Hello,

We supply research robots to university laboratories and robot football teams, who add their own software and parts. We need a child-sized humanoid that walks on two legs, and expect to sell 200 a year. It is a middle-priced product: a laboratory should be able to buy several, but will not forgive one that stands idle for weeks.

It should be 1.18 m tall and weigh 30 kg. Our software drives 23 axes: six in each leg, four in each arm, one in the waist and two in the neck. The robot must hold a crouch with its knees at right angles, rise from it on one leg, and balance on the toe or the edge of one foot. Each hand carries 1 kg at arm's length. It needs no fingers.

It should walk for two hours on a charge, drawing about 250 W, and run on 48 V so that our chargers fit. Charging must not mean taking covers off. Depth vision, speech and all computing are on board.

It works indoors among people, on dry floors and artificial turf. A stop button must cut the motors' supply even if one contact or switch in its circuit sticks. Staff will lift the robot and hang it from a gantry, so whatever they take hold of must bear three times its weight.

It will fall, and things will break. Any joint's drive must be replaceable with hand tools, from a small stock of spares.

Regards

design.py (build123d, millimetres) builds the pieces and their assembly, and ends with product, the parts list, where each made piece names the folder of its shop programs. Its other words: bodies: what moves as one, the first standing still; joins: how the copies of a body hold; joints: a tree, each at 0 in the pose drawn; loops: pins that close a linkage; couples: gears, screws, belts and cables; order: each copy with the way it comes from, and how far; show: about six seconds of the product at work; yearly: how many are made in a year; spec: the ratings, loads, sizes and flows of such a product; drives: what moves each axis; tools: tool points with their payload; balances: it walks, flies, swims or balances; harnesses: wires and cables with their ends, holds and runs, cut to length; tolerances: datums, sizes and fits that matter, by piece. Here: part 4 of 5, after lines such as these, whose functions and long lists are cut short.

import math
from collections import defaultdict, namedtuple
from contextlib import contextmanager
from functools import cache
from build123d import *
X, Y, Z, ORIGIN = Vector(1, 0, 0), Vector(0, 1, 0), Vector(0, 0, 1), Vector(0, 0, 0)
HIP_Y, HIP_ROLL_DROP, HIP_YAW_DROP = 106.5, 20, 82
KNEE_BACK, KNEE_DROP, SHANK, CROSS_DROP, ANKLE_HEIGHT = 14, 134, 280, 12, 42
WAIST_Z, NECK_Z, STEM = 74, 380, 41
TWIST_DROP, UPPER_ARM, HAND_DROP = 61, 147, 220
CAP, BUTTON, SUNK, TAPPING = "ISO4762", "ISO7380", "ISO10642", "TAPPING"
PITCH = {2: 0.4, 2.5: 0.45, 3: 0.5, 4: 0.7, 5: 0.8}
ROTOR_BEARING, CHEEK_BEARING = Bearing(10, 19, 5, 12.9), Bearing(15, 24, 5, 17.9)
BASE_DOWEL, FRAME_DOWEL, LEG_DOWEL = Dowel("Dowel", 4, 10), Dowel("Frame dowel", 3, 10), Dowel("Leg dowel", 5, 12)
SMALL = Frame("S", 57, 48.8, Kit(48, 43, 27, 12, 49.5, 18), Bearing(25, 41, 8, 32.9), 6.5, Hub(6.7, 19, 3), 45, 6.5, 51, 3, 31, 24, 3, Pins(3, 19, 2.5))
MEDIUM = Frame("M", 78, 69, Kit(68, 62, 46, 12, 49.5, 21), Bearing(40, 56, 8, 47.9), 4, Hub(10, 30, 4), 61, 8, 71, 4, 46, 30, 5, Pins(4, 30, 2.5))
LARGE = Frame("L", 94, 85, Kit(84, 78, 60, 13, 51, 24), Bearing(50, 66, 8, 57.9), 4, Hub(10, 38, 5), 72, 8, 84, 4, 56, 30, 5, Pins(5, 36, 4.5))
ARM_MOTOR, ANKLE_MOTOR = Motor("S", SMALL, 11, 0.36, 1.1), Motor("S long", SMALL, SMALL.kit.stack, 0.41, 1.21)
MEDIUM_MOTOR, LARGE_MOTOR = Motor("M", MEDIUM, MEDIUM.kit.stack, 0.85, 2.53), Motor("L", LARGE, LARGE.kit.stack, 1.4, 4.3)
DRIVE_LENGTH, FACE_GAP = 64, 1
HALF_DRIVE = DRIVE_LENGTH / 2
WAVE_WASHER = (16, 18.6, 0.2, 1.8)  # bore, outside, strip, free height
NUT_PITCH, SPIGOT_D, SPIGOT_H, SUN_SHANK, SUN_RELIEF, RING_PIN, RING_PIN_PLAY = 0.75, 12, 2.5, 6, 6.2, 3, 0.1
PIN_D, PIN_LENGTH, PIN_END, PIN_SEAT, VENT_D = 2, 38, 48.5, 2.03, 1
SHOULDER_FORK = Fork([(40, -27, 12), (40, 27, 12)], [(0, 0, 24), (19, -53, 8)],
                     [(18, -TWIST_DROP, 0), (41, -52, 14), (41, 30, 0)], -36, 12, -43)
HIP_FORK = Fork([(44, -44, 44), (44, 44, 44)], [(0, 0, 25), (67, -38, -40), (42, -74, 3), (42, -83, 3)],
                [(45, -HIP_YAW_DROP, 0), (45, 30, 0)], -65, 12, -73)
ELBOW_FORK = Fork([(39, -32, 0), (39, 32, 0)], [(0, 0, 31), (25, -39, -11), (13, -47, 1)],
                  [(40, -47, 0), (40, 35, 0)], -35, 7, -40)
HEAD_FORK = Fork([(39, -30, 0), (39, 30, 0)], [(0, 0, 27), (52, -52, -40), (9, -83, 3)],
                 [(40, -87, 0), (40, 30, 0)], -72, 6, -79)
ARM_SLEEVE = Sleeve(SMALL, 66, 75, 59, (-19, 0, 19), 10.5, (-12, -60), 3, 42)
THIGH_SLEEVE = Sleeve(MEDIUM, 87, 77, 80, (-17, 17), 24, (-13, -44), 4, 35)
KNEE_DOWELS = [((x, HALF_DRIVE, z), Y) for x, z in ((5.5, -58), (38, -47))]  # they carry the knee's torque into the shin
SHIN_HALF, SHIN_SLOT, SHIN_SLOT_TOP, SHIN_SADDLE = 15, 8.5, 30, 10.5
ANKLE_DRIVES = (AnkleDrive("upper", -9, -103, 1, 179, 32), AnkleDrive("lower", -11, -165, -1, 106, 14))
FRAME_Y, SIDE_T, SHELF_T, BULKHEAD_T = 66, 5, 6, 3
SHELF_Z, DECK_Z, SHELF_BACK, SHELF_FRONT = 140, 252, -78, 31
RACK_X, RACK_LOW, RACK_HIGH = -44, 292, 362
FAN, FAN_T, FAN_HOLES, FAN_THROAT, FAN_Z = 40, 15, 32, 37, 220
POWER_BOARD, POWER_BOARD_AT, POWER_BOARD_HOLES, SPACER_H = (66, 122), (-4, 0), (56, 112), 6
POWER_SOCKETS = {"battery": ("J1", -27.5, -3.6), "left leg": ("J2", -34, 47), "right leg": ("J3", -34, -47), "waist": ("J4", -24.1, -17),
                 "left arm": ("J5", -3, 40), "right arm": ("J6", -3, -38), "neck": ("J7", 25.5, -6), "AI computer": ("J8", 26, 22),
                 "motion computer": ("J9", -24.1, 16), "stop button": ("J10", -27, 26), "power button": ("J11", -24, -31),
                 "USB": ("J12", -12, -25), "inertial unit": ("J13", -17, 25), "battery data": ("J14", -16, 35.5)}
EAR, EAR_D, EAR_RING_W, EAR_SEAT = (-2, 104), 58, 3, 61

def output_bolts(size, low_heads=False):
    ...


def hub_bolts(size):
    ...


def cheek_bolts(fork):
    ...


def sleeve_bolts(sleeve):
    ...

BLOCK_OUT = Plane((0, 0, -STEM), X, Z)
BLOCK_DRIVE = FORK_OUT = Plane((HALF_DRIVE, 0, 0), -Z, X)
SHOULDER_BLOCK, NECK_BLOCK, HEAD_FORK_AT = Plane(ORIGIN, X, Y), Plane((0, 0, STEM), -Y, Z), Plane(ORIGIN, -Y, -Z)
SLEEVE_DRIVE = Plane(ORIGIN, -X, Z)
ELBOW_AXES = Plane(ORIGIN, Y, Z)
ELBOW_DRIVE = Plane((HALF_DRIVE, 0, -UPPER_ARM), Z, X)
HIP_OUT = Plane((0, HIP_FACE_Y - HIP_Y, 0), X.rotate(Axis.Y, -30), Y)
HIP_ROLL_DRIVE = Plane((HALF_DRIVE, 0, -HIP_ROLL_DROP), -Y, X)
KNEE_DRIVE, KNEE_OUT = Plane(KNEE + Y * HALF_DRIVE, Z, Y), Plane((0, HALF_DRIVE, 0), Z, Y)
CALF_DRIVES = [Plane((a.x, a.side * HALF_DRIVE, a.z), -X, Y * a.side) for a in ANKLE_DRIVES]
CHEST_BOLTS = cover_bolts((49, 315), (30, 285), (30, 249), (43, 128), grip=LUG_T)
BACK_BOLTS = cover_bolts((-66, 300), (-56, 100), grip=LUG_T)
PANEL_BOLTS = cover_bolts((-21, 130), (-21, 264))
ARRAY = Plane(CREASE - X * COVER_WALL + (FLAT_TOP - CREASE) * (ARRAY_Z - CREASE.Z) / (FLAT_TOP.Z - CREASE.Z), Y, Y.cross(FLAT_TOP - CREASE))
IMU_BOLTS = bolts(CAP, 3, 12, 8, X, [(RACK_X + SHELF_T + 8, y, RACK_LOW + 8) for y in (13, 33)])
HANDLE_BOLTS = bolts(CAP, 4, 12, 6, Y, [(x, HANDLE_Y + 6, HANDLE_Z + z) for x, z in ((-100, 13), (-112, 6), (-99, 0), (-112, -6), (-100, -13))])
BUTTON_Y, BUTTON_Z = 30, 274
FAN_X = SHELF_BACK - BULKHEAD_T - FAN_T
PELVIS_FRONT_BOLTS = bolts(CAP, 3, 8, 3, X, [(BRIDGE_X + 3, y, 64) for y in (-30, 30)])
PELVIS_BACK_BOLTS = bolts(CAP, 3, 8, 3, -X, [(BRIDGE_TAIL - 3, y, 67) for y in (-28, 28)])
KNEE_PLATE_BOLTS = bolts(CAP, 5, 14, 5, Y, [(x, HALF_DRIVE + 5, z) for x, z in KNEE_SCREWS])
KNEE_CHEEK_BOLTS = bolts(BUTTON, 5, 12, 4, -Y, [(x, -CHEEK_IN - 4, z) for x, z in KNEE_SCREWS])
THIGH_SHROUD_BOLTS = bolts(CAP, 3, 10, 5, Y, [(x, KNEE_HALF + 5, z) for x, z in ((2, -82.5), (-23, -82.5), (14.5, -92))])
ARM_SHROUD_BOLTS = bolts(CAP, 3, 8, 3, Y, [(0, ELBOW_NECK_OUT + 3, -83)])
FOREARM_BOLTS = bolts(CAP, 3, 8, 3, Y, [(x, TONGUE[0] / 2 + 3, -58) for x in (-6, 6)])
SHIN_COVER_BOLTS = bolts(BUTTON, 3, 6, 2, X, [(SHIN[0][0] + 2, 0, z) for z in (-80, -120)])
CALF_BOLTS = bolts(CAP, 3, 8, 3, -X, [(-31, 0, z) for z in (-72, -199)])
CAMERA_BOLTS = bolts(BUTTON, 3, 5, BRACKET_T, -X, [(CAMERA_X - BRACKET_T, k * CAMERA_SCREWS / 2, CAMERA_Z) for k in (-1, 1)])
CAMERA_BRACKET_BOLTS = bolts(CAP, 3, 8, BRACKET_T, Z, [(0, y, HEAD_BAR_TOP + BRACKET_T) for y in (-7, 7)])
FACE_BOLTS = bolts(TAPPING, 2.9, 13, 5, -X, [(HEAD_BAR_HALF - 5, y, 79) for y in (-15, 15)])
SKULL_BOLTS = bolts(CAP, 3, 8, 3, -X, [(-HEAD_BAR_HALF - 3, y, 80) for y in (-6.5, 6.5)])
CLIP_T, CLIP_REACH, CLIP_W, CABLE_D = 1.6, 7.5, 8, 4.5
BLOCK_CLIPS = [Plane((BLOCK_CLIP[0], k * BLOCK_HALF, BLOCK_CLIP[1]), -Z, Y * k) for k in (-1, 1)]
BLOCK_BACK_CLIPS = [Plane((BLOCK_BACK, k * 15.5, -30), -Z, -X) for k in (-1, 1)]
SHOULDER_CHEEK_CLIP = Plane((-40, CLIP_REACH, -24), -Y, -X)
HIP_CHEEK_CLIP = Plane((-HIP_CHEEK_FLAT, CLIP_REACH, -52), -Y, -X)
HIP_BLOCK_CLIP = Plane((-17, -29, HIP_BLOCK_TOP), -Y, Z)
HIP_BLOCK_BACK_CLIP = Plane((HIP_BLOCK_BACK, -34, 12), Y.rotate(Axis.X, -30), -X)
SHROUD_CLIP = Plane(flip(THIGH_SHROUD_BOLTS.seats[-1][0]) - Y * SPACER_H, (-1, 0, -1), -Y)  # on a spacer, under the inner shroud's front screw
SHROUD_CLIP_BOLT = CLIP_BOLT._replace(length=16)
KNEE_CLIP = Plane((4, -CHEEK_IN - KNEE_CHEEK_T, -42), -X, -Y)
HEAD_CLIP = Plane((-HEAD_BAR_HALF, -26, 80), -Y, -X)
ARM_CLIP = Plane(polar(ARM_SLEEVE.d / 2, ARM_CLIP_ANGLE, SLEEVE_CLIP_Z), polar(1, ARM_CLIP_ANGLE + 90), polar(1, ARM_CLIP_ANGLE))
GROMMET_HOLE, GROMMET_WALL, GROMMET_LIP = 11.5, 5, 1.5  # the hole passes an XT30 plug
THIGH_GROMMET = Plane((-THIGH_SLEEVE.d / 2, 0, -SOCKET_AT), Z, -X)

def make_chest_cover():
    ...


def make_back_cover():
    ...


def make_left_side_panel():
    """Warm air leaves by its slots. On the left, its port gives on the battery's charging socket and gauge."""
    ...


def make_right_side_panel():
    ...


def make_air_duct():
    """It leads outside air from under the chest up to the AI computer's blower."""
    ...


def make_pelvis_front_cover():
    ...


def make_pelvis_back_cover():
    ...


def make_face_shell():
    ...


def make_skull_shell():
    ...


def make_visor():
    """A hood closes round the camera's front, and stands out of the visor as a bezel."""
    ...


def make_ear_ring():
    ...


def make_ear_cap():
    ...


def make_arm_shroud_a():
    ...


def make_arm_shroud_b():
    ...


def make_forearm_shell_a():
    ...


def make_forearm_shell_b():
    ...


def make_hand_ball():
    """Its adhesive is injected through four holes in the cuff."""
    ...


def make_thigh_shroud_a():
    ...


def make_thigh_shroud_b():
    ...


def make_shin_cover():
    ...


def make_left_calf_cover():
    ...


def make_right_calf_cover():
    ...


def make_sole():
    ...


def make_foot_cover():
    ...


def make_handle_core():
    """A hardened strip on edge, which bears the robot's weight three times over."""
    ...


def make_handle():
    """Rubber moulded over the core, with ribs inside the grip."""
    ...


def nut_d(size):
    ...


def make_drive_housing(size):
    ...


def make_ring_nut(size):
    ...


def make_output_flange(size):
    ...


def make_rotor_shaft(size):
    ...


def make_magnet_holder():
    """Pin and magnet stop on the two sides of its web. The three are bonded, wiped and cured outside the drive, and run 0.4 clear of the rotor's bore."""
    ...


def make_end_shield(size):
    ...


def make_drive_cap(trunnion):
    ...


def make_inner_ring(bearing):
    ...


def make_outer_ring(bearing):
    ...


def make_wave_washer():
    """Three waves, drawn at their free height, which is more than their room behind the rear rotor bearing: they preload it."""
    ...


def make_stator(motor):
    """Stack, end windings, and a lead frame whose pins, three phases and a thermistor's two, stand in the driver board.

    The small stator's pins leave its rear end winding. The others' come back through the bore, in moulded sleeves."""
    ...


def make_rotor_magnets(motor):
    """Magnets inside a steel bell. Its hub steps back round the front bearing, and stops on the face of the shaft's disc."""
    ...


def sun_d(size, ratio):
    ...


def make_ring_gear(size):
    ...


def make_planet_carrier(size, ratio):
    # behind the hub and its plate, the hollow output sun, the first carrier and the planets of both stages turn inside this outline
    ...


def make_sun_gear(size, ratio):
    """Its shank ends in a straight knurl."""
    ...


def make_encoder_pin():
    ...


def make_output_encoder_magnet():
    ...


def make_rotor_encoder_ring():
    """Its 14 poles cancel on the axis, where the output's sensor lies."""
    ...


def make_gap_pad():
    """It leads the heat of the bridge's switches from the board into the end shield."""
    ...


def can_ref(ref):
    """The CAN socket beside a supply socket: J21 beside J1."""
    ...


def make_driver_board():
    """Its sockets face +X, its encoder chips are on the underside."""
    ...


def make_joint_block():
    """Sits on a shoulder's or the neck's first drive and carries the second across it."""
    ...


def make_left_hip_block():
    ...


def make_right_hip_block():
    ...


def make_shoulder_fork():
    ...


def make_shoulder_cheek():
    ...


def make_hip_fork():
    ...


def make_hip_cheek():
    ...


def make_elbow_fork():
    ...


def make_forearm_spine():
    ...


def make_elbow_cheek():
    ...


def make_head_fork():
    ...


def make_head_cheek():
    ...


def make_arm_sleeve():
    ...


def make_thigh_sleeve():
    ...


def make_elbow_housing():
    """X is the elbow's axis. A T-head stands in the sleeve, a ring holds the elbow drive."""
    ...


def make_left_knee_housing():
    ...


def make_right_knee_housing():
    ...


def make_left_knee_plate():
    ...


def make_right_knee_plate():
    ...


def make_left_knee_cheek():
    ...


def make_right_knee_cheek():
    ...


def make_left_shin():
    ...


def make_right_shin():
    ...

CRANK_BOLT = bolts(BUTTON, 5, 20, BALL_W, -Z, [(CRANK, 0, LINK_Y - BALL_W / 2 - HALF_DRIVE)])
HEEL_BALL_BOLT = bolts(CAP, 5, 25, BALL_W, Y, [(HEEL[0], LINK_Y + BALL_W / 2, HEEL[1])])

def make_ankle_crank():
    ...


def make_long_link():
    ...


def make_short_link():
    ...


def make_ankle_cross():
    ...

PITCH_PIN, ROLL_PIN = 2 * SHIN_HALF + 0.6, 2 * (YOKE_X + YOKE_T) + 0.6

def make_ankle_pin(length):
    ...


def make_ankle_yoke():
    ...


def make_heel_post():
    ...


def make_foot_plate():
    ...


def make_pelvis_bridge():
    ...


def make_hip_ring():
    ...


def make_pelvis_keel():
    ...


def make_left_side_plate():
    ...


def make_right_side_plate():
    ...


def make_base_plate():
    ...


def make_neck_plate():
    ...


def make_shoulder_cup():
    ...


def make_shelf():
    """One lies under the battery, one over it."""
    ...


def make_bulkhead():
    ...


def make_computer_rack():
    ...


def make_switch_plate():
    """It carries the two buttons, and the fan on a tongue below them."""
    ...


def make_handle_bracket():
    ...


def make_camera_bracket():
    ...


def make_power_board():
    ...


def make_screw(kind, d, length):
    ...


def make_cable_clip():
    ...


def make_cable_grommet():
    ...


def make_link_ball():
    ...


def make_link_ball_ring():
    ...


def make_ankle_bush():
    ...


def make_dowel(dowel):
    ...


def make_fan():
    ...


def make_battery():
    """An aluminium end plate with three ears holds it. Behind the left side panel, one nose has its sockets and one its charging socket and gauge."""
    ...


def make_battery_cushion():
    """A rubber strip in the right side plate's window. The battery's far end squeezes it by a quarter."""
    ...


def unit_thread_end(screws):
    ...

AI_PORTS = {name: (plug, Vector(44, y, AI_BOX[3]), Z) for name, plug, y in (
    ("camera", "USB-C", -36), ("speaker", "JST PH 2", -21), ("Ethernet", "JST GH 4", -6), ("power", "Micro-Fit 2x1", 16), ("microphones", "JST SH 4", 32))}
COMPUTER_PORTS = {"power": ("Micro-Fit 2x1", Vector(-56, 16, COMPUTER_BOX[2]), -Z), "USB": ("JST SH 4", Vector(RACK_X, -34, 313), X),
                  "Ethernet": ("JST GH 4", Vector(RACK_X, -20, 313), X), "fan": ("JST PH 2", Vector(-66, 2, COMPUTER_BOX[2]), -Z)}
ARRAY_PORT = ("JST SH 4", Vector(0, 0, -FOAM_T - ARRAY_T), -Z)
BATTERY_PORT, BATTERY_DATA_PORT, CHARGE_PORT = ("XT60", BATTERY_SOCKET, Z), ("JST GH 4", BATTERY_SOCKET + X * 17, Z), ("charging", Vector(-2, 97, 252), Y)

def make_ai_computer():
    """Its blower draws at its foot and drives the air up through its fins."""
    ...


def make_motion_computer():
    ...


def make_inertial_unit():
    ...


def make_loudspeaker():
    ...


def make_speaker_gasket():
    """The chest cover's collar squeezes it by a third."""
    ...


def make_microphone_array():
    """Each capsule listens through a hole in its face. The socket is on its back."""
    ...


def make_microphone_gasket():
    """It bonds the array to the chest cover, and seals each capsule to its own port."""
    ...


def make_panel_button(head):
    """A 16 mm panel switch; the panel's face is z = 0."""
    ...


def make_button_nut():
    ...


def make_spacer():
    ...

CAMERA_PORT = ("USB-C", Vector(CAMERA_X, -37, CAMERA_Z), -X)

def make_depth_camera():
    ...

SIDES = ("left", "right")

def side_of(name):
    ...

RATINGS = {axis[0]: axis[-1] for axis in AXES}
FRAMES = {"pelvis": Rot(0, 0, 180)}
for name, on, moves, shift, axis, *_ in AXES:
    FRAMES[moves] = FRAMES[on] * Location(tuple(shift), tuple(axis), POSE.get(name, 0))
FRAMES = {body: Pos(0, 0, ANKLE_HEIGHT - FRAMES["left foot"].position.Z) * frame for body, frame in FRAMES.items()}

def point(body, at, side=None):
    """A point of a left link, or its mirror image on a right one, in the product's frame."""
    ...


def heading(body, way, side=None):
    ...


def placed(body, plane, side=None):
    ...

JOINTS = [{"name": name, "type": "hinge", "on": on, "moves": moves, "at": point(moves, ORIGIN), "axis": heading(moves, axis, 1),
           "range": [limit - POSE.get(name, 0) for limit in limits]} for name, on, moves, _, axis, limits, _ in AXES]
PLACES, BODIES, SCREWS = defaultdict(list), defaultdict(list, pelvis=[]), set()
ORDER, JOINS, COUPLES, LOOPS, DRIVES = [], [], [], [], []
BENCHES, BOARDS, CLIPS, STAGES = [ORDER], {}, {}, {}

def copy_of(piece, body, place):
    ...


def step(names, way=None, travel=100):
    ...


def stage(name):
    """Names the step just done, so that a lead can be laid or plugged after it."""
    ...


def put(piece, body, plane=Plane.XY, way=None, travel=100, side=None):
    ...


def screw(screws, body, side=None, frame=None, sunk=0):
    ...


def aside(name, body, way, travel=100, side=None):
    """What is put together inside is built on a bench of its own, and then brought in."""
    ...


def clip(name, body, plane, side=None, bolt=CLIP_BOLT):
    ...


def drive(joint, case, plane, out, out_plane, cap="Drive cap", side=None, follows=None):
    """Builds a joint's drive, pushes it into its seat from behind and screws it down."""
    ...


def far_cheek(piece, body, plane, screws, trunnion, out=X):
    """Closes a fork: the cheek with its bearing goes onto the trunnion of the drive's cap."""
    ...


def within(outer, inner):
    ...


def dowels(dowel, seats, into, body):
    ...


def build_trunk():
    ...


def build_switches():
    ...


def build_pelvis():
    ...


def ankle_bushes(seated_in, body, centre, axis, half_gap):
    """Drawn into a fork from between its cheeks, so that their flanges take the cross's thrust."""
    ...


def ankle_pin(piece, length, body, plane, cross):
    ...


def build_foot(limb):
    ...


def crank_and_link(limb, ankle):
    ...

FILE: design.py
def build_shank(limb):
    shank, foot = f"{limb} shank", f"{limb} foot"
    shin = put(f"{limb.title()} shin", shank)
    dowels(LEG_DOWEL, KNEE_DOWELS, shin, shank)
    for ankle, plane, joint, other in zip(ANKLE_DRIVES, CALF_DRIVES, ("ankle pitch", "ankle roll"), ("ankle roll", "ankle pitch")):
        crank = f"{limb} {ankle.name} crank"
        FRAMES[crank] = FRAMES[shank]
        JOINTS.append({"name": crank, "type": "hinge", "on": shank, "moves": crank, "at": point(shank, plane.origin), "axis": heading(shank, Y, 1)})
        drive(f"{limb} {joint}", shank, plane, crank, crank_and_link(limb, ankle)[0], follows=crank)
        DRIVES[-1]["with"] = f"{limb} {other}"  # both calf drives work both ankle axes; each is listed under one, with no more than the pair gives there
    ankle_bushes(shin, shank, -Z * SHANK, Y, SHIN_SLOT)
    with aside(f"{limb} shoe", shank, -Z):
        cross = build_foot(limb)
    ankle_pin("Ankle pitch pin", PITCH_PIN, f"{limb} ankle", Plane(ORIGIN, X, Y), cross)
    for ankle, piece in zip(ANKLE_DRIVES, ("Long link", "Short link")):
        crank, link, out = f"{limb} {ankle.name} crank", f"{limb} {piece.lower()}", Y * ankle.side
        FRAMES[link] = FRAMES[shank]
        crank_at, link_at = crank_and_link(limb, ankle)
        eyes = [link_at.from_local_coords((0, 0, z)) for z in (0, -ankle.link)]
        with aside(f"{link} and crank", shank, out, 40):
            # A link is fitted with its shoulders toward the shin, so that it cannot come off over the heel's screw.
            bar = put(piece, link, link_at if ankle.side == side_of(limb) else Plane(eyes[1], link_at.x_dir, -link_at.z_dir))
            for eye, body in zip(eyes, (crank, foot)):
                place = placed(shank, Plane(eye, X, Y))
                pair = [copy_of("Link bearing ring", link, place), copy_of("Link bearing ball", body, place)]
                step(pair, heading(shank, out), 15)
                JOINS.append([pair[0], bar, "glue"])
            put("Ankle crank", crank, crank_at, out)
            screw(CRANK_BOLT.at(crank_at), crank)
        screw(output_bolts(SMALL).at(crank_at), crank)
        screw(HEEL_BALL_BOLT if ankle.side > 0 else HEEL_BALL_BOLT.other_side(), foot)
        JOINTS.append({"name": link, "type": "ball", "on": crank, "moves": link, "at": point(shank, eyes[0]), "axis": heading(shank, link_at.z_dir)})
        LOOPS.append({"between": [link, foot], "type": "ball", "at": point(shank, eyes[1]), "axis": heading(shank, Y, 1)})
    put("Shin cover", shank, way=X)
    screw(SHIN_COVER_BOLTS, shank)


def build_leg(limb):
    hip, fork, thigh, shank = (f"{limb} {body}" for body in ("hip", "hip fork", "thigh", "shank"))
    hand = limb.title()
    put(f"{hand} hip block", hip, way=Y)
    screw(output_bolts(LARGE, low_heads=True).at(HIP_OUT), hip)
    roll_cap = drive(f"{limb} hip roll", hip, HIP_ROLL_DRIVE, fork, FORK_OUT, "Drive cap with trunnion")
    clip(f"{limb} hip", hip, HIP_BLOCK_CLIP)
    yaw_out = Plane((0, 0, -HIP_YAW_DROP), X, Z)
    with aside(f"{limb} leg", fork, X, 120):
        put("Thigh sleeve", thigh)
        drive(f"{limb} hip yaw", thigh, SLEEVE_DRIVE, fork, yaw_out)
        CLIPS[f"{limb} thigh"] = {"by": put("Cable grommet", thigh, THIGH_GROMMET, -X, 15), "at": point(thigh, THIGH_GROMMET.origin + X * GROMMET_WALL / 2), "along": heading(thigh, X)}
        stage(thigh)
        put("Hip fork", fork, way=Z)
        screw(output_bolts(MEDIUM).at(yaw_out), fork)
        with aside(f"{limb} knee joint", thigh, -Z):
            put(f"{hand} knee housing", thigh)
            knee_cap = drive(f"{limb} knee", thigh, KNEE_DRIVE, shank, KNEE_OUT, "Drive cap with trunnion")
        screw(sleeve_bolts(THIGH_SLEEVE), thigh)
        for piece, k in zip(("Thigh shroud A", "Thigh shroud B"), (1, -1)):
            put(piece, thigh, way=Y * k, side=1)
            screw(THIGH_SHROUD_BOLTS if k == side_of(limb) else THIGH_SHROUD_BOLTS._replace(seats=THIGH_SHROUD_BOLTS.seats[:-1]), thigh, k)
        put("Spacer", thigh, SHROUD_CLIP.offset(-SPACER_H), -Y, 12)
        clip(f"{limb} shroud", thigh, SHROUD_CLIP, bolt=SHROUD_CLIP_BOLT)
        put(f"{hand} knee plate", shank, way=Y)
        screw(output_bolts(LARGE).at(KNEE_OUT), shank)
        with aside(f"{limb} lower leg", shank, -Y):
            build_shank(limb)
        screw(KNEE_PLATE_BOLTS, shank)
        far_cheek(f"{hand} knee cheek", shank, Plane.XY, KNEE_CHEEK_BOLTS, knee_cap, Y)
        clip(f"{limb} knee", shank, KNEE_CLIP)
    screw(output_bolts(MEDIUM).at(FORK_OUT), fork)
    stage(fork)
    clip(f"{limb} hip back", hip, HIP_BLOCK_BACK_CLIP)
    far_cheek("Hip cheek", fork, Plane.XY, cheek_bolts(HIP_FORK), roll_cap)
    clip(f"{limb} hip cheek", fork, HIP_CHEEK_CLIP)


def build_arm(limb):
    shoulder, fork, upper, fore = (f"{limb} {body}" for body in ("shoulder", "shoulder fork", "upper arm", "forearm"))
    put("Joint block", shoulder, SHOULDER_BLOCK, Y)
    screw(output_bolts(SMALL).at(within(SHOULDER_BLOCK, BLOCK_OUT)), shoulder)
    roll_cap = drive(f"{limb} shoulder roll", shoulder, within(SHOULDER_BLOCK, BLOCK_DRIVE), fork, FORK_OUT, "Drive cap with trunnion")
    clip(f"{limb} shoulder", shoulder, within(SHOULDER_BLOCK, BLOCK_CLIPS[0]))
    twist_out = Plane((0, 0, -TWIST_DROP), X, Z)
    with aside(f"{limb} arm", fork, X, 120):
        put("Arm sleeve", upper)
        drive(f"{limb} arm twist", upper, SLEEVE_DRIVE, fork, twist_out)
        put("Shoulder fork", fork, way=Z)
        screw(output_bolts(SMALL).at(twist_out), fork)
        with aside(f"{limb} elbow joint", upper, -Z):
            put("Elbow housing", upper, ELBOW_AXES)
            elbow_cap = drive(f"{limb} elbow", upper, within(ELBOW_AXES, ELBOW_DRIVE), fore, within(ELBOW_AXES, FORK_OUT), "Drive cap with trunnion")
        screw(sleeve_bolts(ARM_SLEEVE), upper)
        clip(f"{limb} upper arm", upper, ARM_CLIP)
        for piece, k in zip(("Arm shroud A", "Arm shroud B"), (1, -1)):
            put(piece, upper, way=Y * k, side=1)
            screw(ARM_SHROUD_BOLTS, upper, k, sunk=10)
        elbow_fork = put("Elbow fork", fore, ELBOW_AXES, Y)
        screw(output_bolts(SMALL).at(within(ELBOW_AXES, FORK_OUT)), fore)
        far_cheek("Elbow cheek", fore, ELBOW_AXES, cheek_bolts(ELBOW_FORK), elbow_cap)
        JOINS.append([put("Forearm spine", fore, way=-Z), elbow_fork, "glue"])
        shells = []
        for piece, k in zip(("Forearm shell A", "Forearm shell B"), (1, -1)):
            shells.append(put(piece, fore, way=Y * k, side=1))
            screw(FOREARM_BOLTS, fore, k, sunk=10)
        hand = put("Hand ball", fore, way=-Z)
        JOINS.extend([hand, shell, "glue"] for shell in shells)
    screw(output_bolts(SMALL).at(FORK_OUT), fork)
    stage(fork)
    clip(f"{limb} shoulder back", shoulder, within(SHOULDER_BLOCK, BLOCK_BACK_CLIPS[1]))
    far_cheek("Shoulder cheek", fork, Plane.XY, cheek_bolts(SHOULDER_FORK), roll_cap)
    clip(f"{limb} shoulder cheek", fork, SHOULDER_CHEEK_CLIP)


def build_neck():
    put("Joint block", "neck", NECK_BLOCK, Z)
    screw(output_bolts(SMALL).at(within(NECK_BLOCK, BLOCK_OUT)), "neck")
    out = within(HEAD_FORK_AT, FORK_OUT)
    cap = drive("neck pitch", "neck", Plane((0, -HALF_DRIVE, STEM), -Z, -Y), "head", out, "Drive cap with trunnion")
    clip("neck", "neck", within(NECK_BLOCK, BLOCK_BACK_CLIPS[0]))
    put("Head fork", "head", HEAD_FORK_AT, -Y)
    screw(output_bolts(SMALL).at(out), "head")
    far_cheek("Head cheek", "head", HEAD_FORK_AT, cheek_bolts(HEAD_FORK), cap)
    put("Camera bracket", "head", way=Z)
    screw(CAMERA_BRACKET_BOLTS, "head")
    put("Depth camera", "head", way=X)
    screw(CAMERA_BOLTS, "head")
    clip("head", "head", HEAD_CLIP)


def build_covers():
    face = put("Face shell", "head", way=X, travel=160)
    screw(FACE_BOLTS, "head")
    JOINS.append([put("Visor", "head", way=X), face, "glue"])
    skull = put("Skull shell", "head", way=-X, travel=120)
    screw(SKULL_BOLTS, "head")
    for side in (1, -1):
        for piece in ("Ear ring", "Ear cap"):
            JOINS.append([put(piece, "head", Plane((EAR[0], EAR_SEAT, EAR[1]), X, Y), Y, 20, side), skull, "glue"])
    for limb in SIDES:
        put(f"{limb.title()} calf cover", f"{limb} shank", way=-X)
        screw(CALF_BOLTS, f"{limb} shank")
    with aside("chest cover", "trunk", X, 130):
        cover = put("Chest cover", "trunk")
        gasket, array = (put(piece, "trunk", ARRAY, -X, 20) for piece in ("Microphone gasket", "Microphone array"))
        JOINS.extend([[gasket, cover, "glue"], [array, gasket, "glue"]])
    screw(CHEST_BOLTS.both_sides(), "trunk", sunk=40)
    for piece, body, way, screws in (("Pelvis front cover", "pelvis", X, PELVIS_FRONT_BOLTS), ("Pelvis back cover", "pelvis", -X, PELVIS_BACK_BOLTS),
                                     ("Back cover", "trunk", -X, BACK_BOLTS.both_sides()),
                                     ("Left side panel", "trunk", Y, PANEL_BOLTS), ("Right side panel", "trunk", -Y, PANEL_BOLTS.other_side())):
        put(piece, body, way=way, travel=130)
        screw(screws, body, sunk=40)
    with aside("handle", "trunk", -X):
        core = put("Handle core", "trunk")
        JOINS.append([put("Handle", "trunk", way=-X, travel=200), core, "overmould"])
    screw(HANDLE_BOLTS.both_sides(), "trunk")


build_trunk()
build_pelvis()
build_switches()
for limb in SIDES:
    build_leg(limb)
build_neck()
build_covers()
for limb in SIDES:
    build_arm(limb)


# Rails. VBAT: battery, 48 V, fused at 30 A on the power board, where the power button switches all that follows.
#   The pack is charged at its own socket, and tells the power board its charge and temperature over a serial line.
#   V_COMPUTER, 48 V 3 A: AI computer 1.1 A and motion computer 0.8 A, each with its own fan. The AI computer feeds
#   depth camera and microphones (5 V over USB) and the loudspeaker, and talks to the motion computer over Ethernet.
#   The motion computer feeds the trunk's fan, 12 V 0.15 A. Air comes in there, over the battery, and through the AI computer's duct;
#   it leaves at the side panels, the upper vent and the neck.
#   +3V3, 0.3 A, made on the power board: its controller (USB to the motion computer), three CAN buses, the inertial unit.
#   +48V, precharged through a resistor, and cut by two switches in series, one for each contact of the stop button.
#   It leaves in six slow-fused chains that also carry CAN from driver board to driver board:
#     each leg 15 A, and 30 A for a step: hip pitch, hip roll, hip yaw, knee, upper and lower ankle drive;  waist 5 A;
#     each arm 5 A: shoulder pitch, shoulder roll, twist, elbow;  neck 3 A: yaw, pitch.
# Each motor's phases and thermistor are soldered into its own driver board, which carries both encoder chips
# and lowers the current when winding or bridge grows hot. There are no brakes: without supply, a capacitor on the board
# holds the bridge's lower switches closed, which shorts the windings.
HARNESSES = []
PAIRS_D, CAN_SLACK = {1: 1.5, 2: 2.3}, 10
BUS_NETS = ("GND", "+48V", "CANH", "CANL")  # an XT30's pin 1 is marked minus
CAN_BUS = {"left leg": 1, "neck": 1, "right leg": 2, "waist": 2, "left arm": 3, "right arm": 3}


def drive_socket(joint, body, toward, after=None):
    """Of a driver board's two like sockets, the one that lies that way."""
    second = Vector(heading(f"{joint} rotor", Y, 1)).dot(Vector(heading(body, toward, side_of(joint)))) > 0
    return later(after, board=BOARDS[joint], ref="J2" if second else "J1", keyed="both sockets are wired alike")


def power_socket(name, **more):
    return {"board": "Power board-1", "ref": POWER_SOCKETS[name][0], "keyed": "by its label and the lead's length", **more}


def port(on, plug, at, out, body="trunk", after=None, row=Y):
    return later(after, on=f"{on}-1", by=plug, at=point(body, at), out=heading(body, out), row=heading(body, row))


def later(after, **end):
    return {**end, "after": STAGES[after]} if after else end


def closed_later(*names):
    for name in names:
        CLIPS[name]["after"] = STAGES[f"{name} clip"]


def tape(name, piece, body, at, along):
    CLIPS[name] = {"by": "tape", "on": piece, "at": point(body, at), "along": heading(body, along)}
    return name


def led(body, *spots, side=None):
    return [point(body, at, side) for at in spots]


def harness(name, after, first, last, via, cover=None, wires=(), cable=None):
    """One lead between two ends. A wire is its net, its size and colour, and its amps; wires and cores join pins of one number."""
    HARNESSES.append(lead := {
        "name": name, "after": STAGES[after], "ends": {"a": first, "b": last},
        "holds": {stop: CLIPS[stop] for stop in via if isinstance(stop, str)},
        "runs": [{"via": ["a", *via, "b"], **({"cover": cover} if cover else {})}],
        "wires": [[net, f"a.{pin}", f"b.{pin}", size, amps] for pin, (net, size, amps) in enumerate(wires, 1)],
        "cables": [{**cable, "from": "a", "to": "b"}] if cable else []})
    return lead


def twisted_pairs(*nets, first_pin=1, amps=0.05):
    pairs = math.ceil(len(nets) / 2)
    cores = [[net, str(pin), str(pin), colour, amps] for pin, (net, colour) in enumerate(zip(nets, ("yellow", "green", "white", "black")), first_pin)]
    return {"kind": f"{2 * pairs}x0.08 twisted pair robot cable", "d": PAIRS_D[pairs], "cores": cores}


def can_socket(end):
    return {**end, "ref": can_ref(end["ref"])}


def bus(name, after, first, last, amps, via, cover="sleeve", slack=CAN_SLACK, plugged=None):
    """Supply and CAN to a drive, from the drive before it or from a socket of the power board.

    The CAN pair leaves the bundle at the last hold, for a plug of its own. Only a Micro-Fit plug takes both."""
    nets, micro_fit = BUS_NETS, False
    if isinstance(first, str):
        nets = ("GND", f"V_{first.upper().replace(' ', '_')}>+48V", f"CAN{CAN_BUS[first]}H>CANH", f"CAN{CAN_BUS[first]}L>CANL")
        first, micro_fit = later(plugged, **power_socket(first)), "leg" not in first
    wire = "AWG16 {} PTFE" if any(joint in name for joint in ("hip", "knee", "ankle")) else "AWG20 {} silicone"
    lead = harness(name.capitalize(), after, first, last, via, cover, [(net, wire.format(colour), amps) for net, colour in zip(nets, ("black", "red"))])
    if micro_fit:  # its pin 1 is the supply
        lead["wires"][0][1], lead["wires"][1][1] = "a.2", "a.1"
    start, pair = "a" if micro_fit else "can_a", twisted_pairs(*nets[2:])
    lead["ends"].update({start: first if micro_fit else can_socket(first), "can_b": can_socket(last)})
    for pin, core in enumerate(pair["cores"], 3 if micro_fit else 1):
        core[1] = str(pin)
    lead["cables"].append({**pair, "from": start, "to": "can_b"})
    holds = [k for k, stop in enumerate(via) if isinstance(stop, str)]
    branches = [[*via[holds[-1]:], "can_b"]] if holds else [[start, *via, "can_b"]]
    if holds and not micro_fit:
        branches.append([start, *via[:holds[0] + 1]])
    for begin, length, *way in branches:
        lead["runs"].append([begin, length + slack * ((begin == "can_a") + (way[-1] == "can_b")), *way])

def wire_arm(limb):
    side = side_of(limb)
    pitch, roll, twist, elbow = (f"{limb} {joint}" for joint in ("shoulder pitch", "shoulder roll", "arm twist", "elbow"))
    shoulder, fork, upper = (f"{limb} {body}" for body in ("shoulder", "shoulder fork", "upper arm"))
    closed_later(f"{limb} side", shoulder, f"{limb} shoulder back", f"{limb} shoulder cheek")
    bus(pitch, f"{limb} side clip", f"{limb} arm", drive_socket(pitch, "trunk", X), 2.5, [46], "twisted")
    taped = tape(f"{limb} block", f"Joint block-{2 if side > 0 else 3}", shoulder, (-15, -32.5, 22.6), X)  # clear of the shoulder cup
    bus(roll, f"{limb} cup clip", drive_socket(pitch, "trunk", -X), drive_socket(roll, shoulder, -Z, f"{shoulder} clip"), 2,
        [105, *led("trunk", (-14, 56, 293), (-24, 68, 286), (-42, 77, 300), side=side), f"{limb} side",
         70, *led("trunk", (-40, 83, 357), (-28, 95, 367), side=side), f"{limb} cup",
         185, *led("trunk", (25, 106, 378), (58, 111, 386), (74, 114, 372), (55, 116, 360), side=side), shoulder,
         22, taped, 44, *led(shoulder, (-34, -33, 14), (-35, -35, 0))], slack=8)
    bus(twist, f"{upper} clip", drive_socket(roll, shoulder, Z, fork), drive_socket(twist, upper, Y), 1.5,
        [30, f"{limb} shoulder back",
         118, *led(shoulder, (-30, -37, -30), (-45, -35, -26), (-50, -26, -6), (-48, -10, 2)), f"{limb} shoulder cheek",
         140, *led(fork, (-58, 0, -45), (-88, 0, -58), (-56, 0, -75)), upper,
         34, *led(upper, (-38, 3, -54))], slack=12)
    bus(elbow, f"{upper} clip", drive_socket(twist, upper, -Y), drive_socket(elbow, upper, -X), 0.8,
        [80, *led(upper, (-31, -6, -64), (-25, -6, -74), (-17, -16, -90), (-8, -26, -106))], None)


def wire_leg(limb):
    side = side_of(limb)
    pitch, roll, yaw, knee, upper, lower = (f"{limb} {joint}" for joint in ("hip pitch", "hip roll", "hip yaw", "knee", "ankle pitch", "ankle roll"))
    hip, fork, thigh, shank = (f"{limb} {body}" for body in ("hip", "hip fork", "thigh", "shank"))
    closed_later(*(f"{limb} {place}" for place in ("deck", "shelf", "tail", "ring", "hip", "hip back", "hip cheek", "shroud", "knee")))
    CLIPS[f"{limb} bridge"]["after"] = STAGES[f"{limb} ring clip"]
    if side > 0:
        way_in, way_out = [75, *led("pelvis", (-40, 4, 48), (-16, 2, 43))], [85, *led("pelvis", (3, 5, 48))]
    else:
        rear, front = (tape(f"hip {name}", "End shield L-2", "pelvis", (x, -7.6, 0), Z) for name, x in (("rear", -37), ("front", 36)))
        way_in = [68, rear, 88, *led("pelvis", (-30, -4, -36), (-15, -2, -41))]
        way_out = [88, *led("pelvis", (15, -2, -41), (30, -4, -35)), front, 126, *led("pelvis", (27, -5, 32), (10, -6, 49))]
    bus(pitch, pitch, f"{limb} leg", drive_socket(pitch, "pelvis", -X), 15,
        [50, *led("trunk", (-68, 53, 270), side=side), f"{limb} deck",
         122, *led("trunk", (-84, 34, 198), side=side), f"{limb} shelf",
         112, *led("trunk", (-80, 24, 112), (-60, 26, 98), side=side), f"{limb} tail", *way_in], plugged=f"{limb} deck clip")
    bus(roll, pitch, drive_socket(pitch, "pelvis", X), drive_socket(roll, hip, -Z, f"{hip} clip"), 15,
        [*way_out, *led("pelvis", (-20, 12, 56), side=side), f"{limb} bridge",
         72, *led("pelvis", (-42, 54, 61), (-28, 64, 70), side=side), f"{limb} ring",
         170, *led("pelvis", (45, 64, 70), (66, 66, 52), (45, 69, 38), side=side), hip,
         74, *led(hip, (-33, -39, 16), (-32, -41, -4), (-29, -39, -20))])
    bus(yaw, thigh, drive_socket(roll, hip, Z, fork), drive_socket(yaw, thigh, Y), 15,
        [30, *led(hip, (-26, -35, -5)), f"{limb} hip back",
         128, *led(hip, (-32, -19, 24), (-48, -12, 24), (-54, -5, 2), (-48, 0, -36)), f"{limb} hip cheek",
         125, *led(thigh, (-54, 0, -14), (-74, 0, -44), (-62, 0, -58)), thigh, 15], slack=16)
    bus(knee, knee, drive_socket(yaw, thigh, -Y), drive_socket(knee, thigh, X), 15,
        [100, *led(thigh, (-33, -12, -58), (-26, -24, -59), (-13, -30, -64), (-10, -27, -82))], None)
    bus(f"{limb} upper ankle", knee, drive_socket(knee, thigh, -X), drive_socket(upper, shank, Z, f"{knee} clip"), 10,
        [48, *led(thigh, (-20, -35, -100), (-12, -45, -94)), f"{limb} shroud",
         90, *led(thigh, (19, -46, -118), (8, -45, -138)), knee,
         82, *led(shank, (-12, -40, -62), (-30, -28, -72), (-41, -26, -87))])
    bus(f"{limb} lower ankle", lower, drive_socket(upper, shank, -Z), drive_socket(lower, shank, Z), 5,
        [102, *led(shank, (-41, -25, -117), (-37, -14, -132), (-37, 14, -136), (-42, 25, -151))], None)


def wire_trunk():
    def feed(amps):
        return [("V_COMPUTER", "AWG22 red silicone", amps), ("GND", "AWG22 black silicone", amps)]

    ai = {name: port("AI computer", *socket, after="chest") for name, socket in AI_PORTS.items()}
    motion = {name: port("Motion computer", *socket, after="rack") for name, socket in COMPUTER_PORTS.items()}
    harness("Battery lead", "battery", power_socket("battery", exit=heading("trunk", -X)), port("Battery", *BATTERY_PORT, row=X),
            [90, *led("trunk", (-50, 4, 270), (-51, 22, 257), (-50, 44, 258)), tape("battery", "Shelf-2", "trunk", (-49, 61.5, DECK_Z + SHELF_T + 5.3), Y),
             60, *led("trunk", (-46, 80, 252))], "sleeve",
            wires=[("GND", "AWG12 black silicone", 28), ("VBAT", "AWG12 red silicone", 28)])
    harness("Battery data lead", "battery", power_socket("battery data"), {**port("Battery", *BATTERY_DATA_PORT, row=X), "keyed": "by its label"},
            [130, *led("trunk", (-28, 44, 286), (-40, 66, 277), (-36, 80, 250))], cable=twisted_pairs("PACK_TX", "PACK_RX", "GND", first_pin=2))
    harness("AI computer supply", "chest", power_socket("AI computer"), ai["power"], [65, *led("trunk", (33, 18, 294))], "twisted", feed(1.1))
    harness("Motion computer supply", "deck", power_socket("motion computer"), motion["power"], [30], None, feed(0.8))
    harness("Bus link", "deck", power_socket("USB"), motion["USB"], [65, *led("trunk", (-18, -28, 303))], cable=twisted_pairs("USB_DM", "USB_DP", "GND", first_pin=2))
    harness("Ethernet", "rack", ai["Ethernet"], motion["Ethernet"], [130, *led("trunk", (38, -12, 290), (5, -18, 304))], cable=twisted_pairs("TX+", "TX-", "RX+", "RX-"))
    harness("Inertial unit lead", "rack", power_socket("inertial unit"), port("Inertial unit", "lead", (RACK_X + SHELF_T + IMU_BOLTS.grip, 23, RACK_LOW + 8), X),
            [38], cable=twisted_pairs("+3V3", "IMU_TX", "IMU_RX", "GND"))
    for button, y, nets in (("Stop button", BUTTON_Y, ("STOP1", "ON", "STOP2", "ON")), ("Power button", -BUTTON_Y, ("ON", "GND"))):
        harness(f"{button} lead", "switches", power_socket(button.lower()), port(button, "lead", (SHELF_BACK - BULKHEAD_T + 20, y, BUTTON_Z), X),
                [42, *led("trunk", (-38, y, 283))], cable=twisted_pairs(*nets, amps=0.01))
    harness("Fan lead", "switches", motion["fan"], port("Fan", "lead", (FAN_X + FAN_T / 2, 2, FAN_Z + FAN / 2), Z),
            [60, *led("trunk", (-80, 2, 272))], cable=twisted_pairs("+12V", "GND", amps=0.15))
    harness("Loudspeaker lead", "chest", ai["speaker"], port("Loudspeaker", "lead", (44, -24, 307), -Z), [60], cable=twisted_pairs("SPK+", "SPK-", amps=0.8))
    harness("Microphone lead", "chest", ai["microphones"], port("Microphone array", ARRAY_PORT[0], ARRAY.from_local_coords(ARRAY_PORT[1]), -ARRAY.z_dir),
            [125, *led("trunk", (42, 44, 285), (46, 46, 318), (60, 34, 310))], cable=twisted_pairs("+5V", "D-", "D+", "GND"))
    bus("waist", "deck", "waist", drive_socket("waist", "trunk", -Y), 1.5,
        [44, *led("trunk", (-60, -14, 269)), tape("waist deck", "Shelf-2", "trunk", (-69.5, -8, DECK_Z + 3), Z),
         112, tape("waist shelf", "Shelf-1", "trunk", (-69.5, -6, SHELF_Z + 3), Z), 60, *led("trunk", (-56, -6, 130))])
    bus("neck yaw", "neck base", "neck", drive_socket("neck yaw", "trunk", X), 1, [88, *led("trunk", (18, 4, 298), (12, 28, 301), (7, 37, 312))], "twisted")
    closed_later("neck")
    bus("neck pitch", "rack clip", drive_socket("neck yaw", "trunk", -X, "neck base"), drive_socket("neck pitch", "neck", X, "neck pitch"), 0.5,
        [70, *led("trunk", (-18, 40, 319), (-33, 28, 314), (-34, 15, 314)), "rack",
         104, *led("trunk", (-32, 16, 346), (-12, 36, 352), (-18, 44, 366), (-34, 32, 376)), "neck", 30], slack=12)
    harness("Camera lead", "head clip", ai["camera"], port("Depth camera", *CAMERA_PORT, body="head"),
            [49, "bulkhead", 251, *led("trunk", (10, -38, 330), (-16, -35, 352), (-17, -35, 384), (-14, -43, 399), (-6, -46, 421), (-14, -42, 470)), "head",
             68, *led("head", (-6, -35, 108))], cable={"kind": "USB torsion robot cable", "d": CABLE_D, "amps": 0.7})


for limb in SIDES:
    wire_arm(limb)
    wire_leg(limb)
wire_trunk()


def copies(piece, shape):
    return [place * shape for place in PLACES[piece]]


if __name__ == "__main__":
    assembly = Compound(children=[
        *copies("Base plate", make_base_plate()),  # Base plate
        *copies("Drive housing M", make_drive_housing(MEDIUM)),  # Drive housing M
        *copies("Rotor bearing outer ring", make_outer_ring(ROTOR_BEARING)),  # Rotor bearing outer ring
        *copies("Rotor bearing inner ring", make_inner_ring(ROTOR_BEARING)),  # Rotor bearing inner ring
        *copies("Rotor shaft M", make_rotor_shaft(MEDIUM)),  # Rotor shaft M
        *copies("Motor rotor M", make_rotor_magnets(MEDIUM_MOTOR)),  # Motor rotor M
        *copies("Motor stator M", make_stator(MEDIUM_MOTOR)),  # Motor stator M
        *copies("End shield M", make_end_shield(MEDIUM)),  # End shield M
        *copies("Reducer ring gear M 36 to 1", make_ring_gear(MEDIUM)),  # Reducer ring gear M 36 to 1
        *copies("Reducer sun M 36 to 1", make_sun_gear(MEDIUM, 36)),  # Reducer sun M 36 to 1
        *copies("Reducer carrier M 36 to 1", make_planet_carrier(MEDIUM, 36)),  # Reducer carrier M 36 to 1
        *copies("Output bearing outer ring M", make_outer_ring(MEDIUM.bearing)),  # Output bearing outer ring M
        *copies("Output bearing inner ring M", make_inner_ring(MEDIUM.bearing)),  # Output bearing inner ring M
        *copies("Ring nut M", make_ring_nut(MEDIUM)),  # Ring nut M
        *copies("Output flange M", make_output_flange(MEDIUM)),  # Output flange M
        *copies("Wave washer", make_wave_washer()),  # Wave washer
        *copies("Encoder pin", make_encoder_pin()),  # Encoder pin
        *copies("Magnet holder", make_magnet_holder()),  # Magnet holder
        *copies("Output encoder magnet", make_output_encoder_magnet()),  # Output encoder magnet
        *copies("Rotor encoder ring", make_rotor_encoder_ring()),  # Rotor encoder ring
        *copies("Gap pad", make_gap_pad()),  # Gap pad
        *copies("Driver board", make_driver_board()),  # Driver board
        *copies("Drive cap", make_drive_cap(trunnion=False)),  # Drive cap
        *copies("Left side plate", make_left_side_plate()),  # Left side plate
        *copies("Handle bracket", make_handle_bracket()),  # Handle bracket
        *copies("Right side plate", make_right_side_plate()),  # Right side plate
        *copies("Shelf", make_shelf()),  # Shelf
        *copies("Spacer", make_spacer()),  # Spacer
        *copies("Power board", make_power_board()),  # Power board
        *copies("Computer rack", make_computer_rack()),  # Computer rack
        *copies("Motion computer", make_motion_computer()),  # Motion computer
        *copies("Inertial unit", make_inertial_unit()),  # Inertial unit
        *copies("Neck plate", make_neck_plate()),  # Neck plate
        *copies("Drive housing S", make_drive_housing(SMALL)),  # Drive housing S
        *copies("Rotor shaft S", make_rotor_shaft(SMALL)),  # Rotor shaft S
        *copies("Motor rotor S", make_rotor_magnets(ARM_MOTOR)),  # Motor rotor S
        *copies("Motor stator S", make_stator(ARM_MOTOR)),  # Motor stator S
        *copies("End shield S", make_end_shield(SMALL)),  # End shield S
        *copies("Reducer ring gear S 10 to 1", make_ring_gear(SMALL)),  # Reducer ring gear S 10 to 1
        *copies("Reducer sun S 10 to 1", make_sun_gear(SMALL, 10)),  # Reducer sun S 10 to 1
        *copies("Reducer carrier S 10 to 1", make_planet_carrier(SMALL, 10)),  # Reducer carrier S 10 to 1
        *copies("Output bearing outer ring S", make_outer_ring(SMALL.bearing)),  # Output bearing outer ring S
        *copies("Output bearing inner ring S", make_inner_ring(SMALL.bearing)),  # Output bearing inner ring S
        *copies("Ring nut S", make_ring_nut(SMALL)),  # Ring nut S
        *copies("Output flange S", make_output_flange(SMALL)),  # Output flange S
        *copies("Shoulder cup", make_shoulder_cup()),  # Shoulder cup
        *copies("Reducer ring gear S 36 to 1", make_ring_gear(SMALL)),  # Reducer ring gear S 36 to 1
        *copies("Reducer sun S 36 to 1", make_sun_gear(SMALL, 36)),  # Reducer sun S 36 to 1
        *copies("Reducer carrier S 36 to 1", make_planet_carrier(SMALL, 36)),  # Reducer carrier S 36 to 1
        *copies("Cable clip", make_cable_clip()),  # Cable clip
        *copies("Bulkhead", make_bulkhead()),  # Bulkhead
        *copies("AI computer", make_ai_computer()),  # AI computer
        *copies("Loudspeaker", make_loudspeaker()),  # Loudspeaker
        *copies("Microphone array", make_microphone_array()),  # Microphone array
        *copies("Microphone gasket", make_microphone_gasket()),  # Microphone gasket
        *copies("Speaker gasket", make_speaker_gasket()),  # Speaker gasket
        *copies("Air duct", make_air_duct()),  # Air duct
        *copies("Battery", make_battery()),  # Battery
        *copies("Battery cushion", make_battery_cushion()),  # Battery cushion
        *copies("Switch plate", make_switch_plate()),  # Switch plate
        *copies("Stop button", make_panel_button(24)),  # Stop button
        *copies("Button nut", make_button_nut()),  # Button nut
        *copies("Power button", make_panel_button(21)),  # Power button
        *copies("Fan", make_fan()),  # Fan
        *copies("Pelvis bridge", make_pelvis_bridge()),  # Pelvis bridge
        *copies("Hip ring", make_hip_ring()),  # Hip ring
        *copies("Drive housing L", make_drive_housing(LARGE)),  # Drive housing L
        *copies("Rotor shaft L", make_rotor_shaft(LARGE)),  # Rotor shaft L
        *copies("Motor rotor L", make_rotor_magnets(LARGE_MOTOR)),  # Motor rotor L
        *copies("Motor stator L", make_stator(LARGE_MOTOR)),  # Motor stator L
        *copies("End shield L", make_end_shield(LARGE)),  # End shield L
        *copies("Reducer ring gear L 25 to 1", make_ring_gear(LARGE)),  # Reducer ring gear L 25 to 1
        *copies("Reducer sun L 25 to 1", make_sun_gear(LARGE, 25)),  # Reducer sun L 25 to 1
        *copies("Reducer carrier L 25 to 1", make_planet_carrier(LARGE, 25)),  # Reducer carrier L 25 to 1
        *copies("Output bearing outer ring L", make_outer_ring(LARGE.bearing)),  # Output bearing outer ring L
        *copies("Output bearing inner ring L", make_inner_ring(LARGE.bearing)),  # Output bearing inner ring L
        *copies("Ring nut L", make_ring_nut(LARGE)),  # Ring nut L
        *copies("Output flange L", make_output_flange(LARGE)),  # Output flange L
        *copies("Pelvis keel", make_pelvis_keel()),  # Pelvis keel
        *copies("Left hip block", make_left_hip_block()),  # Left hip block
        *copies("Drive cap with trunnion", make_drive_cap(trunnion=True)),  # Drive cap with trunnion
        *copies("Thigh sleeve", make_thigh_sleeve()),  # Thigh sleeve
        *copies("Cable grommet", make_cable_grommet()),  # Cable grommet
        *copies("Hip fork", make_hip_fork()),  # Hip fork
        *copies("Left knee housing", make_left_knee_housing()),  # Left knee housing
        *copies("Reducer ring gear L 32 to 1", make_ring_gear(LARGE)),  # Reducer ring gear L 32 to 1
        *copies("Reducer sun L 32 to 1", make_sun_gear(LARGE, 32)),  # Reducer sun L 32 to 1
        *copies("Reducer carrier L 32 to 1", make_planet_carrier(LARGE, 32)),  # Reducer carrier L 32 to 1
        *copies("Thigh shroud A", make_thigh_shroud_a()),  # Thigh shroud A
        *copies("Thigh shroud B", make_thigh_shroud_b()),  # Thigh shroud B
        *copies("Left knee plate", make_left_knee_plate()),  # Left knee plate
        *copies("Dowel", make_dowel(BASE_DOWEL)),  # Dowel
        *copies("Frame dowel", make_dowel(FRAME_DOWEL)),  # Frame dowel
        *copies("Leg dowel", make_dowel(LEG_DOWEL)),  # Leg dowel
        *copies("Motor rotor S long", make_rotor_magnets(ANKLE_MOTOR)),  # Motor rotor S long
        *copies("Motor stator S long", make_stator(ANKLE_MOTOR)),  # Motor stator S long
        *copies("Reducer ring gear S 42 to 1", make_ring_gear(SMALL)),  # Reducer ring gear S 42 to 1
        *copies("Reducer sun S 42 to 1", make_sun_gear(SMALL, 42)),  # Reducer sun S 42 to 1
        *copies("Reducer carrier S 42 to 1", make_planet_carrier(SMALL, 42)),  # Reducer carrier S 42 to 1
        *copies("Left shin", make_left_shin()),  # Left shin
        *copies("Ankle bush", make_ankle_bush()),  # Ankle bush
        *copies("Foot plate", make_foot_plate()),  # Foot plate
        *copies("Ankle yoke", make_ankle_yoke()),  # Ankle yoke
        *copies("Ankle cross", make_ankle_cross()),  # Ankle cross
        *copies("Ankle roll pin", make_ankle_pin(ROLL_PIN)),  # Ankle roll pin
        *copies("Heel post", make_heel_post()),  # Heel post
        *copies("Sole", make_sole()),  # Sole
        *copies("Foot cover", make_foot_cover()),  # Foot cover
        *copies("Ankle pitch pin", make_ankle_pin(PITCH_PIN)),  # Ankle pitch pin
        *copies("Long link", make_long_link()),  # Long link
        *copies("Link bearing ring", make_link_ball_ring()),  # Link bearing ring
        *copies("Link bearing ball", make_link_ball()),  # Link bearing ball
        *copies("Ankle crank", make_ankle_crank()),  # Ankle crank
        *copies("Short link", make_short_link()),  # Short link
        *copies("Shin cover", make_shin_cover()),  # Shin cover
        *copies("Left knee cheek", make_left_knee_cheek()),  # Left knee cheek
        *copies("Cheek bearing outer ring", make_outer_ring(CHEEK_BEARING)),  # Cheek bearing outer ring
        *copies("Cheek bearing inner ring", make_inner_ring(CHEEK_BEARING)),  # Cheek bearing inner ring
        *copies("Hip cheek", make_hip_cheek()),  # Hip cheek
        *copies("Right hip block", make_right_hip_block()),  # Right hip block
        *copies("Right knee housing", make_right_knee_housing()),  # Right knee housing
        *copies("Right knee plate", make_right_knee_plate()),  # Right knee plate
        *copies("Right shin", make_right_shin()),  # Right shin
        *copies("Right knee cheek", make_right_knee_cheek()),  # Right knee cheek
        *copies("Joint block", make_joint_block()),  # Joint block
        *copies("Head fork", make_head_fork()),  # Head fork
        *copies("Head cheek", make_head_cheek()),  # Head cheek
        *copies("Camera bracket", make_camera_bracket()),  # Camera bracket
        *copies("Depth camera", make_depth_camera()),  # Depth camera
        *copies("Face shell", make_face_shell()),  # Face shell
        *copies("Visor", make_visor()),  # Visor
        *copies("Skull shell", make_skull_shell()),  # Skull shell
        *copies("Ear ring", make_ear_ring()),  # Ear ring
        *copies("Ear cap", make_ear_cap()),  # Ear cap
        *copies("Left calf cover", make_left_calf_cover()),  # Left calf cover
        *copies("Right calf cover", make_right_calf_cover()),  # Right calf cover
        *copies("Pelvis front cover", make_pelvis_front_cover()),  # Pelvis front cover
        *copies("Pelvis back cover", make_pelvis_back_cover()),  # Pelvis back cover
        *copies("Chest cover", make_chest_cover()),  # Chest cover
        *copies("Back cover", make_back_cover()),  # Back cover
        *copies("Left side panel", make_left_side_panel()),  # Left side panel
        *copies("Right side panel", make_right_side_panel()),  # Right side panel
        *copies("Handle", make_handle()),  # Handle
        *copies("Handle core", make_handle_core()),  # Handle core
        *copies("Arm sleeve", make_arm_sleeve()),  # Arm sleeve
        *copies("Shoulder fork", make_shoulder_fork()),  # Shoulder fork
        *copies("Elbow housing", make_elbow_housing()),  # Elbow housing
        *copies("Arm shroud A", make_arm_shroud_a()),  # Arm shroud A
        *copies("Arm shroud B", make_arm_shroud_b()),  # Arm shroud B
        *copies("Elbow fork", make_elbow_fork()),  # Elbow fork
        *copies("Elbow cheek", make_elbow_cheek()),  # Elbow cheek
        *copies("Forearm spine", make_forearm_spine()),  # Forearm spine
        *copies("Forearm shell A", make_forearm_shell_a()),  # Forearm shell A
        *copies("Forearm shell B", make_forearm_shell_b()),  # Forearm shell B
        *copies("Hand ball", make_hand_ball()),  # Hand ball
        *copies("Shoulder cheek", make_shoulder_cheek()),  # Shoulder cheek
        *copies("Screw ISO10642 M3x12", make_screw(SUNK, 3, 12)),  # Screw ISO10642 M3x12
        *copies("Screw ISO10642 M3x8", make_screw(SUNK, 3, 8)),  # Screw ISO10642 M3x8
        *copies("Screw ISO10642 M4x10", make_screw(SUNK, 4, 10)),  # Screw ISO10642 M4x10
        *copies("Screw ISO10642 M4x14", make_screw(SUNK, 4, 14)),  # Screw ISO10642 M4x14
        *copies("Screw ISO10642 M5x14", make_screw(SUNK, 5, 14)),  # Screw ISO10642 M5x14
        *copies("Screw ISO4762 M2.5x8", make_screw(CAP, 2.5, 8)),  # Screw ISO4762 M2.5x8
        *copies("Screw ISO4762 M2x10", make_screw(CAP, 2, 10)),  # Screw ISO4762 M2x10
        *copies("Screw ISO4762 M2x12", make_screw(CAP, 2, 12)),  # Screw ISO4762 M2x12
        *copies("Screw ISO4762 M2x6", make_screw(CAP, 2, 6)),  # Screw ISO4762 M2x6
        *copies("Screw ISO4762 M3x10", make_screw(CAP, 3, 10)),  # Screw ISO4762 M3x10
        *copies("Screw ISO4762 M3x12", make_screw(CAP, 3, 12)),  # Screw ISO4762 M3x12
        *copies("Screw ISO4762 M3x8", make_screw(CAP, 3, 8)),  # Screw ISO4762 M3x8
        *copies("Screw ISO4762 M4x10", make_screw(CAP, 4, 10)),  # Screw ISO4762 M4x10
        *copies("Screw ISO4762 M4x12", make_screw(CAP, 4, 12)),  # Screw ISO4762 M4x12
        *copies("Screw ISO4762 M4x8", make_screw(CAP, 4, 8)),  # Screw ISO4762 M4x8
        *copies("Screw ISO4762 M5x10", make_screw(CAP, 5, 10)),  # Screw ISO4762 M5x10
        *copies("Screw ISO4762 M5x12", make_screw(CAP, 5, 12)),  # Screw ISO4762 M5x12
        *copies("Screw ISO4762 M5x14", make_screw(CAP, 5, 14)),  # Screw ISO4762 M5x14
        *copies("Screw ISO4762 M5x25", make_screw(CAP, 5, 25)),  # Screw ISO4762 M5x25
        *copies("Screw ISO7380 M3x16", make_screw(BUTTON, 3, 16)),  # Screw ISO7380 M3x16
        *copies("Screw ISO7380 M3x5", make_screw(BUTTON, 3, 5)),  # Screw ISO7380 M3x5
        *copies("Screw ISO7380 M3x6", make_screw(BUTTON, 3, 6)),  # Screw ISO7380 M3x6
        *copies("Screw ISO7380 M5x12", make_screw(BUTTON, 5, 12)),  # Screw ISO7380 M5x12
        *copies("Screw ISO7380 M5x20", make_screw(BUTTON, 5, 20)),  # Screw ISO7380 M5x20
        *copies("Screw ISO7380 M5x8", make_screw(BUTTON, 5, 8)),  # Screw ISO7380 M5x8
        *copies("Screw TAPPING 2.9x13", make_screw(TAPPING, 2.9, 13)),  # Screw TAPPING 2.9x13
    ])

# ================================================================ the product
AL7075, AL6061, STEEL, BRASS = "aluminium 7075-T6", "aluminium 6061-T6", "alloy steel 42CrMo4", "brass C360"
BLACK, DYED_ORANGE = "#2b2c30 anodised", "#ee6a25 anodised"
SILVER, HELMET, ORANGE, CHARCOAL = "#c9c9ce paint", "#74757f paint", "#ee6a25 paint", "#2e2f33 plastic"
FRAME_SIZES = (SMALL, MEDIUM, LARGE)
MADE = [
    (AL6061, BLACK, [f"{piece} {size.name}" for piece in ("End shield", "Ring nut") for size in FRAME_SIZES]
     + ["Drive housing S", "Drive housing M", "Drive cap", "Arm sleeve", "Thigh sleeve", "Base plate", "Neck plate", "Shoulder cup", "Pelvis keel"]),
    (AL7075, "aluminium", [f"{piece} {size.name}" for piece in ("Output flange", "Rotor shaft") for size in FRAME_SIZES]),
    (AL7075, BLACK, [f"{hand} {piece}" for hand in ("Left", "Right") for piece in ("hip block", "knee housing", "knee plate", "knee cheek", "shin")]
     + [f"{joint} {piece}" for joint in ("Shoulder", "Hip", "Elbow", "Head") for piece in ("fork", "cheek")]
     + ["Drive housing L", "Drive cap with trunnion", "Joint block", "Elbow housing", "Ankle crank", "Ankle yoke", "Heel post", "Foot plate", "Pelvis bridge", "Hip ring"]),
    (AL7075, DYED_ORANGE, ["Short link"]),
    (AL6061, "aluminium", ["Left side plate", "Right side plate", "Shelf", "Bulkhead", "Computer rack", "Switch plate", "Forearm spine", "Handle bracket"]),
    ("aluminium 5052-H32", "aluminium", ["Camera bracket"]),
    (STEEL, "blackened steel", ["Handle core", "Long link", "Ankle cross", "Ankle pitch pin", "Ankle roll pin"]),
    (BRASS, "brass", ["Magnet holder"]),
    ("PC-ABS", SILVER, ["Chest cover", "Back cover"]),
    ("PC-ABS", CHARCOAL, ["Forearm shell A", "Forearm shell B", "Foot cover"]),
    ("PA12", SILVER, ["Left side panel", "Right side panel", "Pelvis front cover", "Pelvis back cover"]),
    ("PA12", HELMET, ["Face shell", "Skull shell", "Ear cap"]),
    ("PA12", ORANGE, ["Ear ring"]),
    ("PA12", CHARCOAL, ["Arm shroud A", "Arm shroud B", "Thigh shroud A", "Thigh shroud B", "Shin cover", "Left calf cover", "Right calf cover", "Air duct"]),
    ("resin", "#0b0c14 plastic", ["Visor"]),
    ("rubber", "black rubber", ["Sole", "Hand ball", "Handle"]),
    ("FR4", "green plastic", ["Driver board", "Power board"]),
]
PIECES = {name: {"folder": name.lower().replace(" ", "_"), "material": material, "finish": finish} for material, finish, names in MADE for name in names}


def thread(d, pitch, start, end, male=False):
    return {"male": male, "d": d, "pitch": pitch, "from": list(start), "to": list(end)}


def unit(name, grams, finish, screws=None, **more):
    holes = [thread(screws.d, PITCH[screws.d], at - way * screws.grip, at - way * unit_thread_end(screws)) for at, way in screws.seats] if screws else []
    return {"bought": name, "grams": grams, "finish": finish, **({"threads": holes} if holes else {}), **more}


for motor, stator_g, rotor_g in ((ARM_MOTOR, 69, 47), (ANKLE_MOTOR, 75, 49), (MEDIUM_MOTOR, 124, 85), (LARGE_MOTOR, 190, 119)):
    kit = f"frameless outer-rotor BLDC motor {motor.size.kit.stator}x{motor.stack} 48 V, {motor.rated} N m rated, {motor.peak} N m peak, with winding thermistor"
    PIECES[f"Motor stator {motor.name}"] = unit(kit, stator_g, "copper")
    PIECES[f"Motor rotor {motor.name}"] = unit(kit, rotor_g, "steel")
# grams of ring gear, carrier with planets, output bearing
CATALOGUE = {SMALL: (52, 85, 50), MEDIUM: (83, 160, 66), LARGE: (99, 240, 80)}
for size, (ring_g, carrier_g, bearing_g) in CATALOGUE.items():
    s, b = size.name, size.bearing
    for ring in ("inner", "outer"):
        PIECES[f"Output bearing {ring} ring {s}"] = unit(f"sealed crossed roller bearing {b.bore}x{b.od}x{b.width}", bearing_g / 2, "steel")
    for ratio in sorted({rating.ratio for rating in RATINGS.values() if rating.motor.size is size}):
        reducer = f"two-stage planetary reducer set {b.od} mm, ratio {ratio}:1, case-hardened"
        PIECES[f"Reducer ring gear {s} {ratio} to 1"] = unit(reducer, ring_g, "steel")
        PIECES[f"Reducer sun {s} {ratio} to 1"] = unit(reducer, round(2.6 + sun_d(size, ratio) ** 2 / 55), "steel")
        PIECES[f"Reducer carrier {s} {ratio} to 1"] = unit(reducer, carrier_g, "steel", hub_bolts(size))
    for piece, male in (("Drive housing", False), ("Ring nut", True)):
        PIECES[f"{piece} {s}"]["threads"] = [thread(nut_d(size), NUT_PITCH, -Z * FACE_GAP, -Z * size.bearing_at, male)]
for piece, number in (("Rotor", 6800), ("Cheek", 6802)):
    PIECES.update({f"{piece} bearing {ring} ring": {"bought": f"BEARING {number}"} for ring in ("inner", "outer")})
PIECES.update({name: {"bought": name.removeprefix("Screw "), "finish": "blackened steel"} for name in sorted(SCREWS)})
PIECES.update({
    "Encoder pin": unit(f"ground shaft {PIN_D}x{PIN_LENGTH}, non-magnetic stainless steel", 1, "steel"),
    "Wave washer": unit("wave spring washer {1}x{0}x{2}, {3} high when free, for a 19 mm bearing bore".format(*WAVE_WASHER), 0.1, "steel", flexible=True),
    **{dowel.name: {"bought": f"ISO2338 {dowel.d}x{dowel.length}"} for dowel in (BASE_DOWEL, FRAME_DOWEL, LEG_DOWEL)},
    "Output encoder magnet": unit("encoder magnet 4x2, diametral", 0.2, "steel"),
    "Rotor encoder ring": unit("encoder ring magnet 20x8x1.5, 14 poles on its face", 2.5, "steel"),
    "Link bearing ring": unit("high-misalignment spherical plain bearing 5x16x14", 3, "steel"),
    "Link bearing ball": unit("high-misalignment spherical plain bearing 5x16x14", 6, "steel"),
    "Ankle bush": unit("PTFE-lined steel flanged plain bearing 8x10x7.5", 2, "steel"),
    "Gap pad": unit("self-adhesive thermal gap pad 26x4.5x3.5, 6 W/mK", 1.2, "grey rubber", material="rubber"),  # squeezed to 3 under the board
    "Battery cushion": unit("self-adhesive EPDM strip 5x2", 3, "black rubber", material="rubber"),
    "Fan": unit("axial fan 40x40x15 with lead, 12 V 0.15 A, 24 m3/h", 22, "black plastic"),
    "Cable clip": unit("nylon P-clip for 4.5 mm cable", 0.5, "black plastic", material="PA6"),
    "Cable grommet": unit("split strain-relief grommet for 4.5 mm cable, 11.5 mm hole", 1, "black rubber", material="rubber"),
    "Spacer": unit("spacer 6x3.2x6", 0.4, "aluminium", material=AL6061),
    "Battery": unit("Li-ion battery pack 13S3P 48 V 10.5 Ah, 30 A, with female XT60, protection board, fuse, thermistor, gauge and charging socket", 2600, "black plastic"),
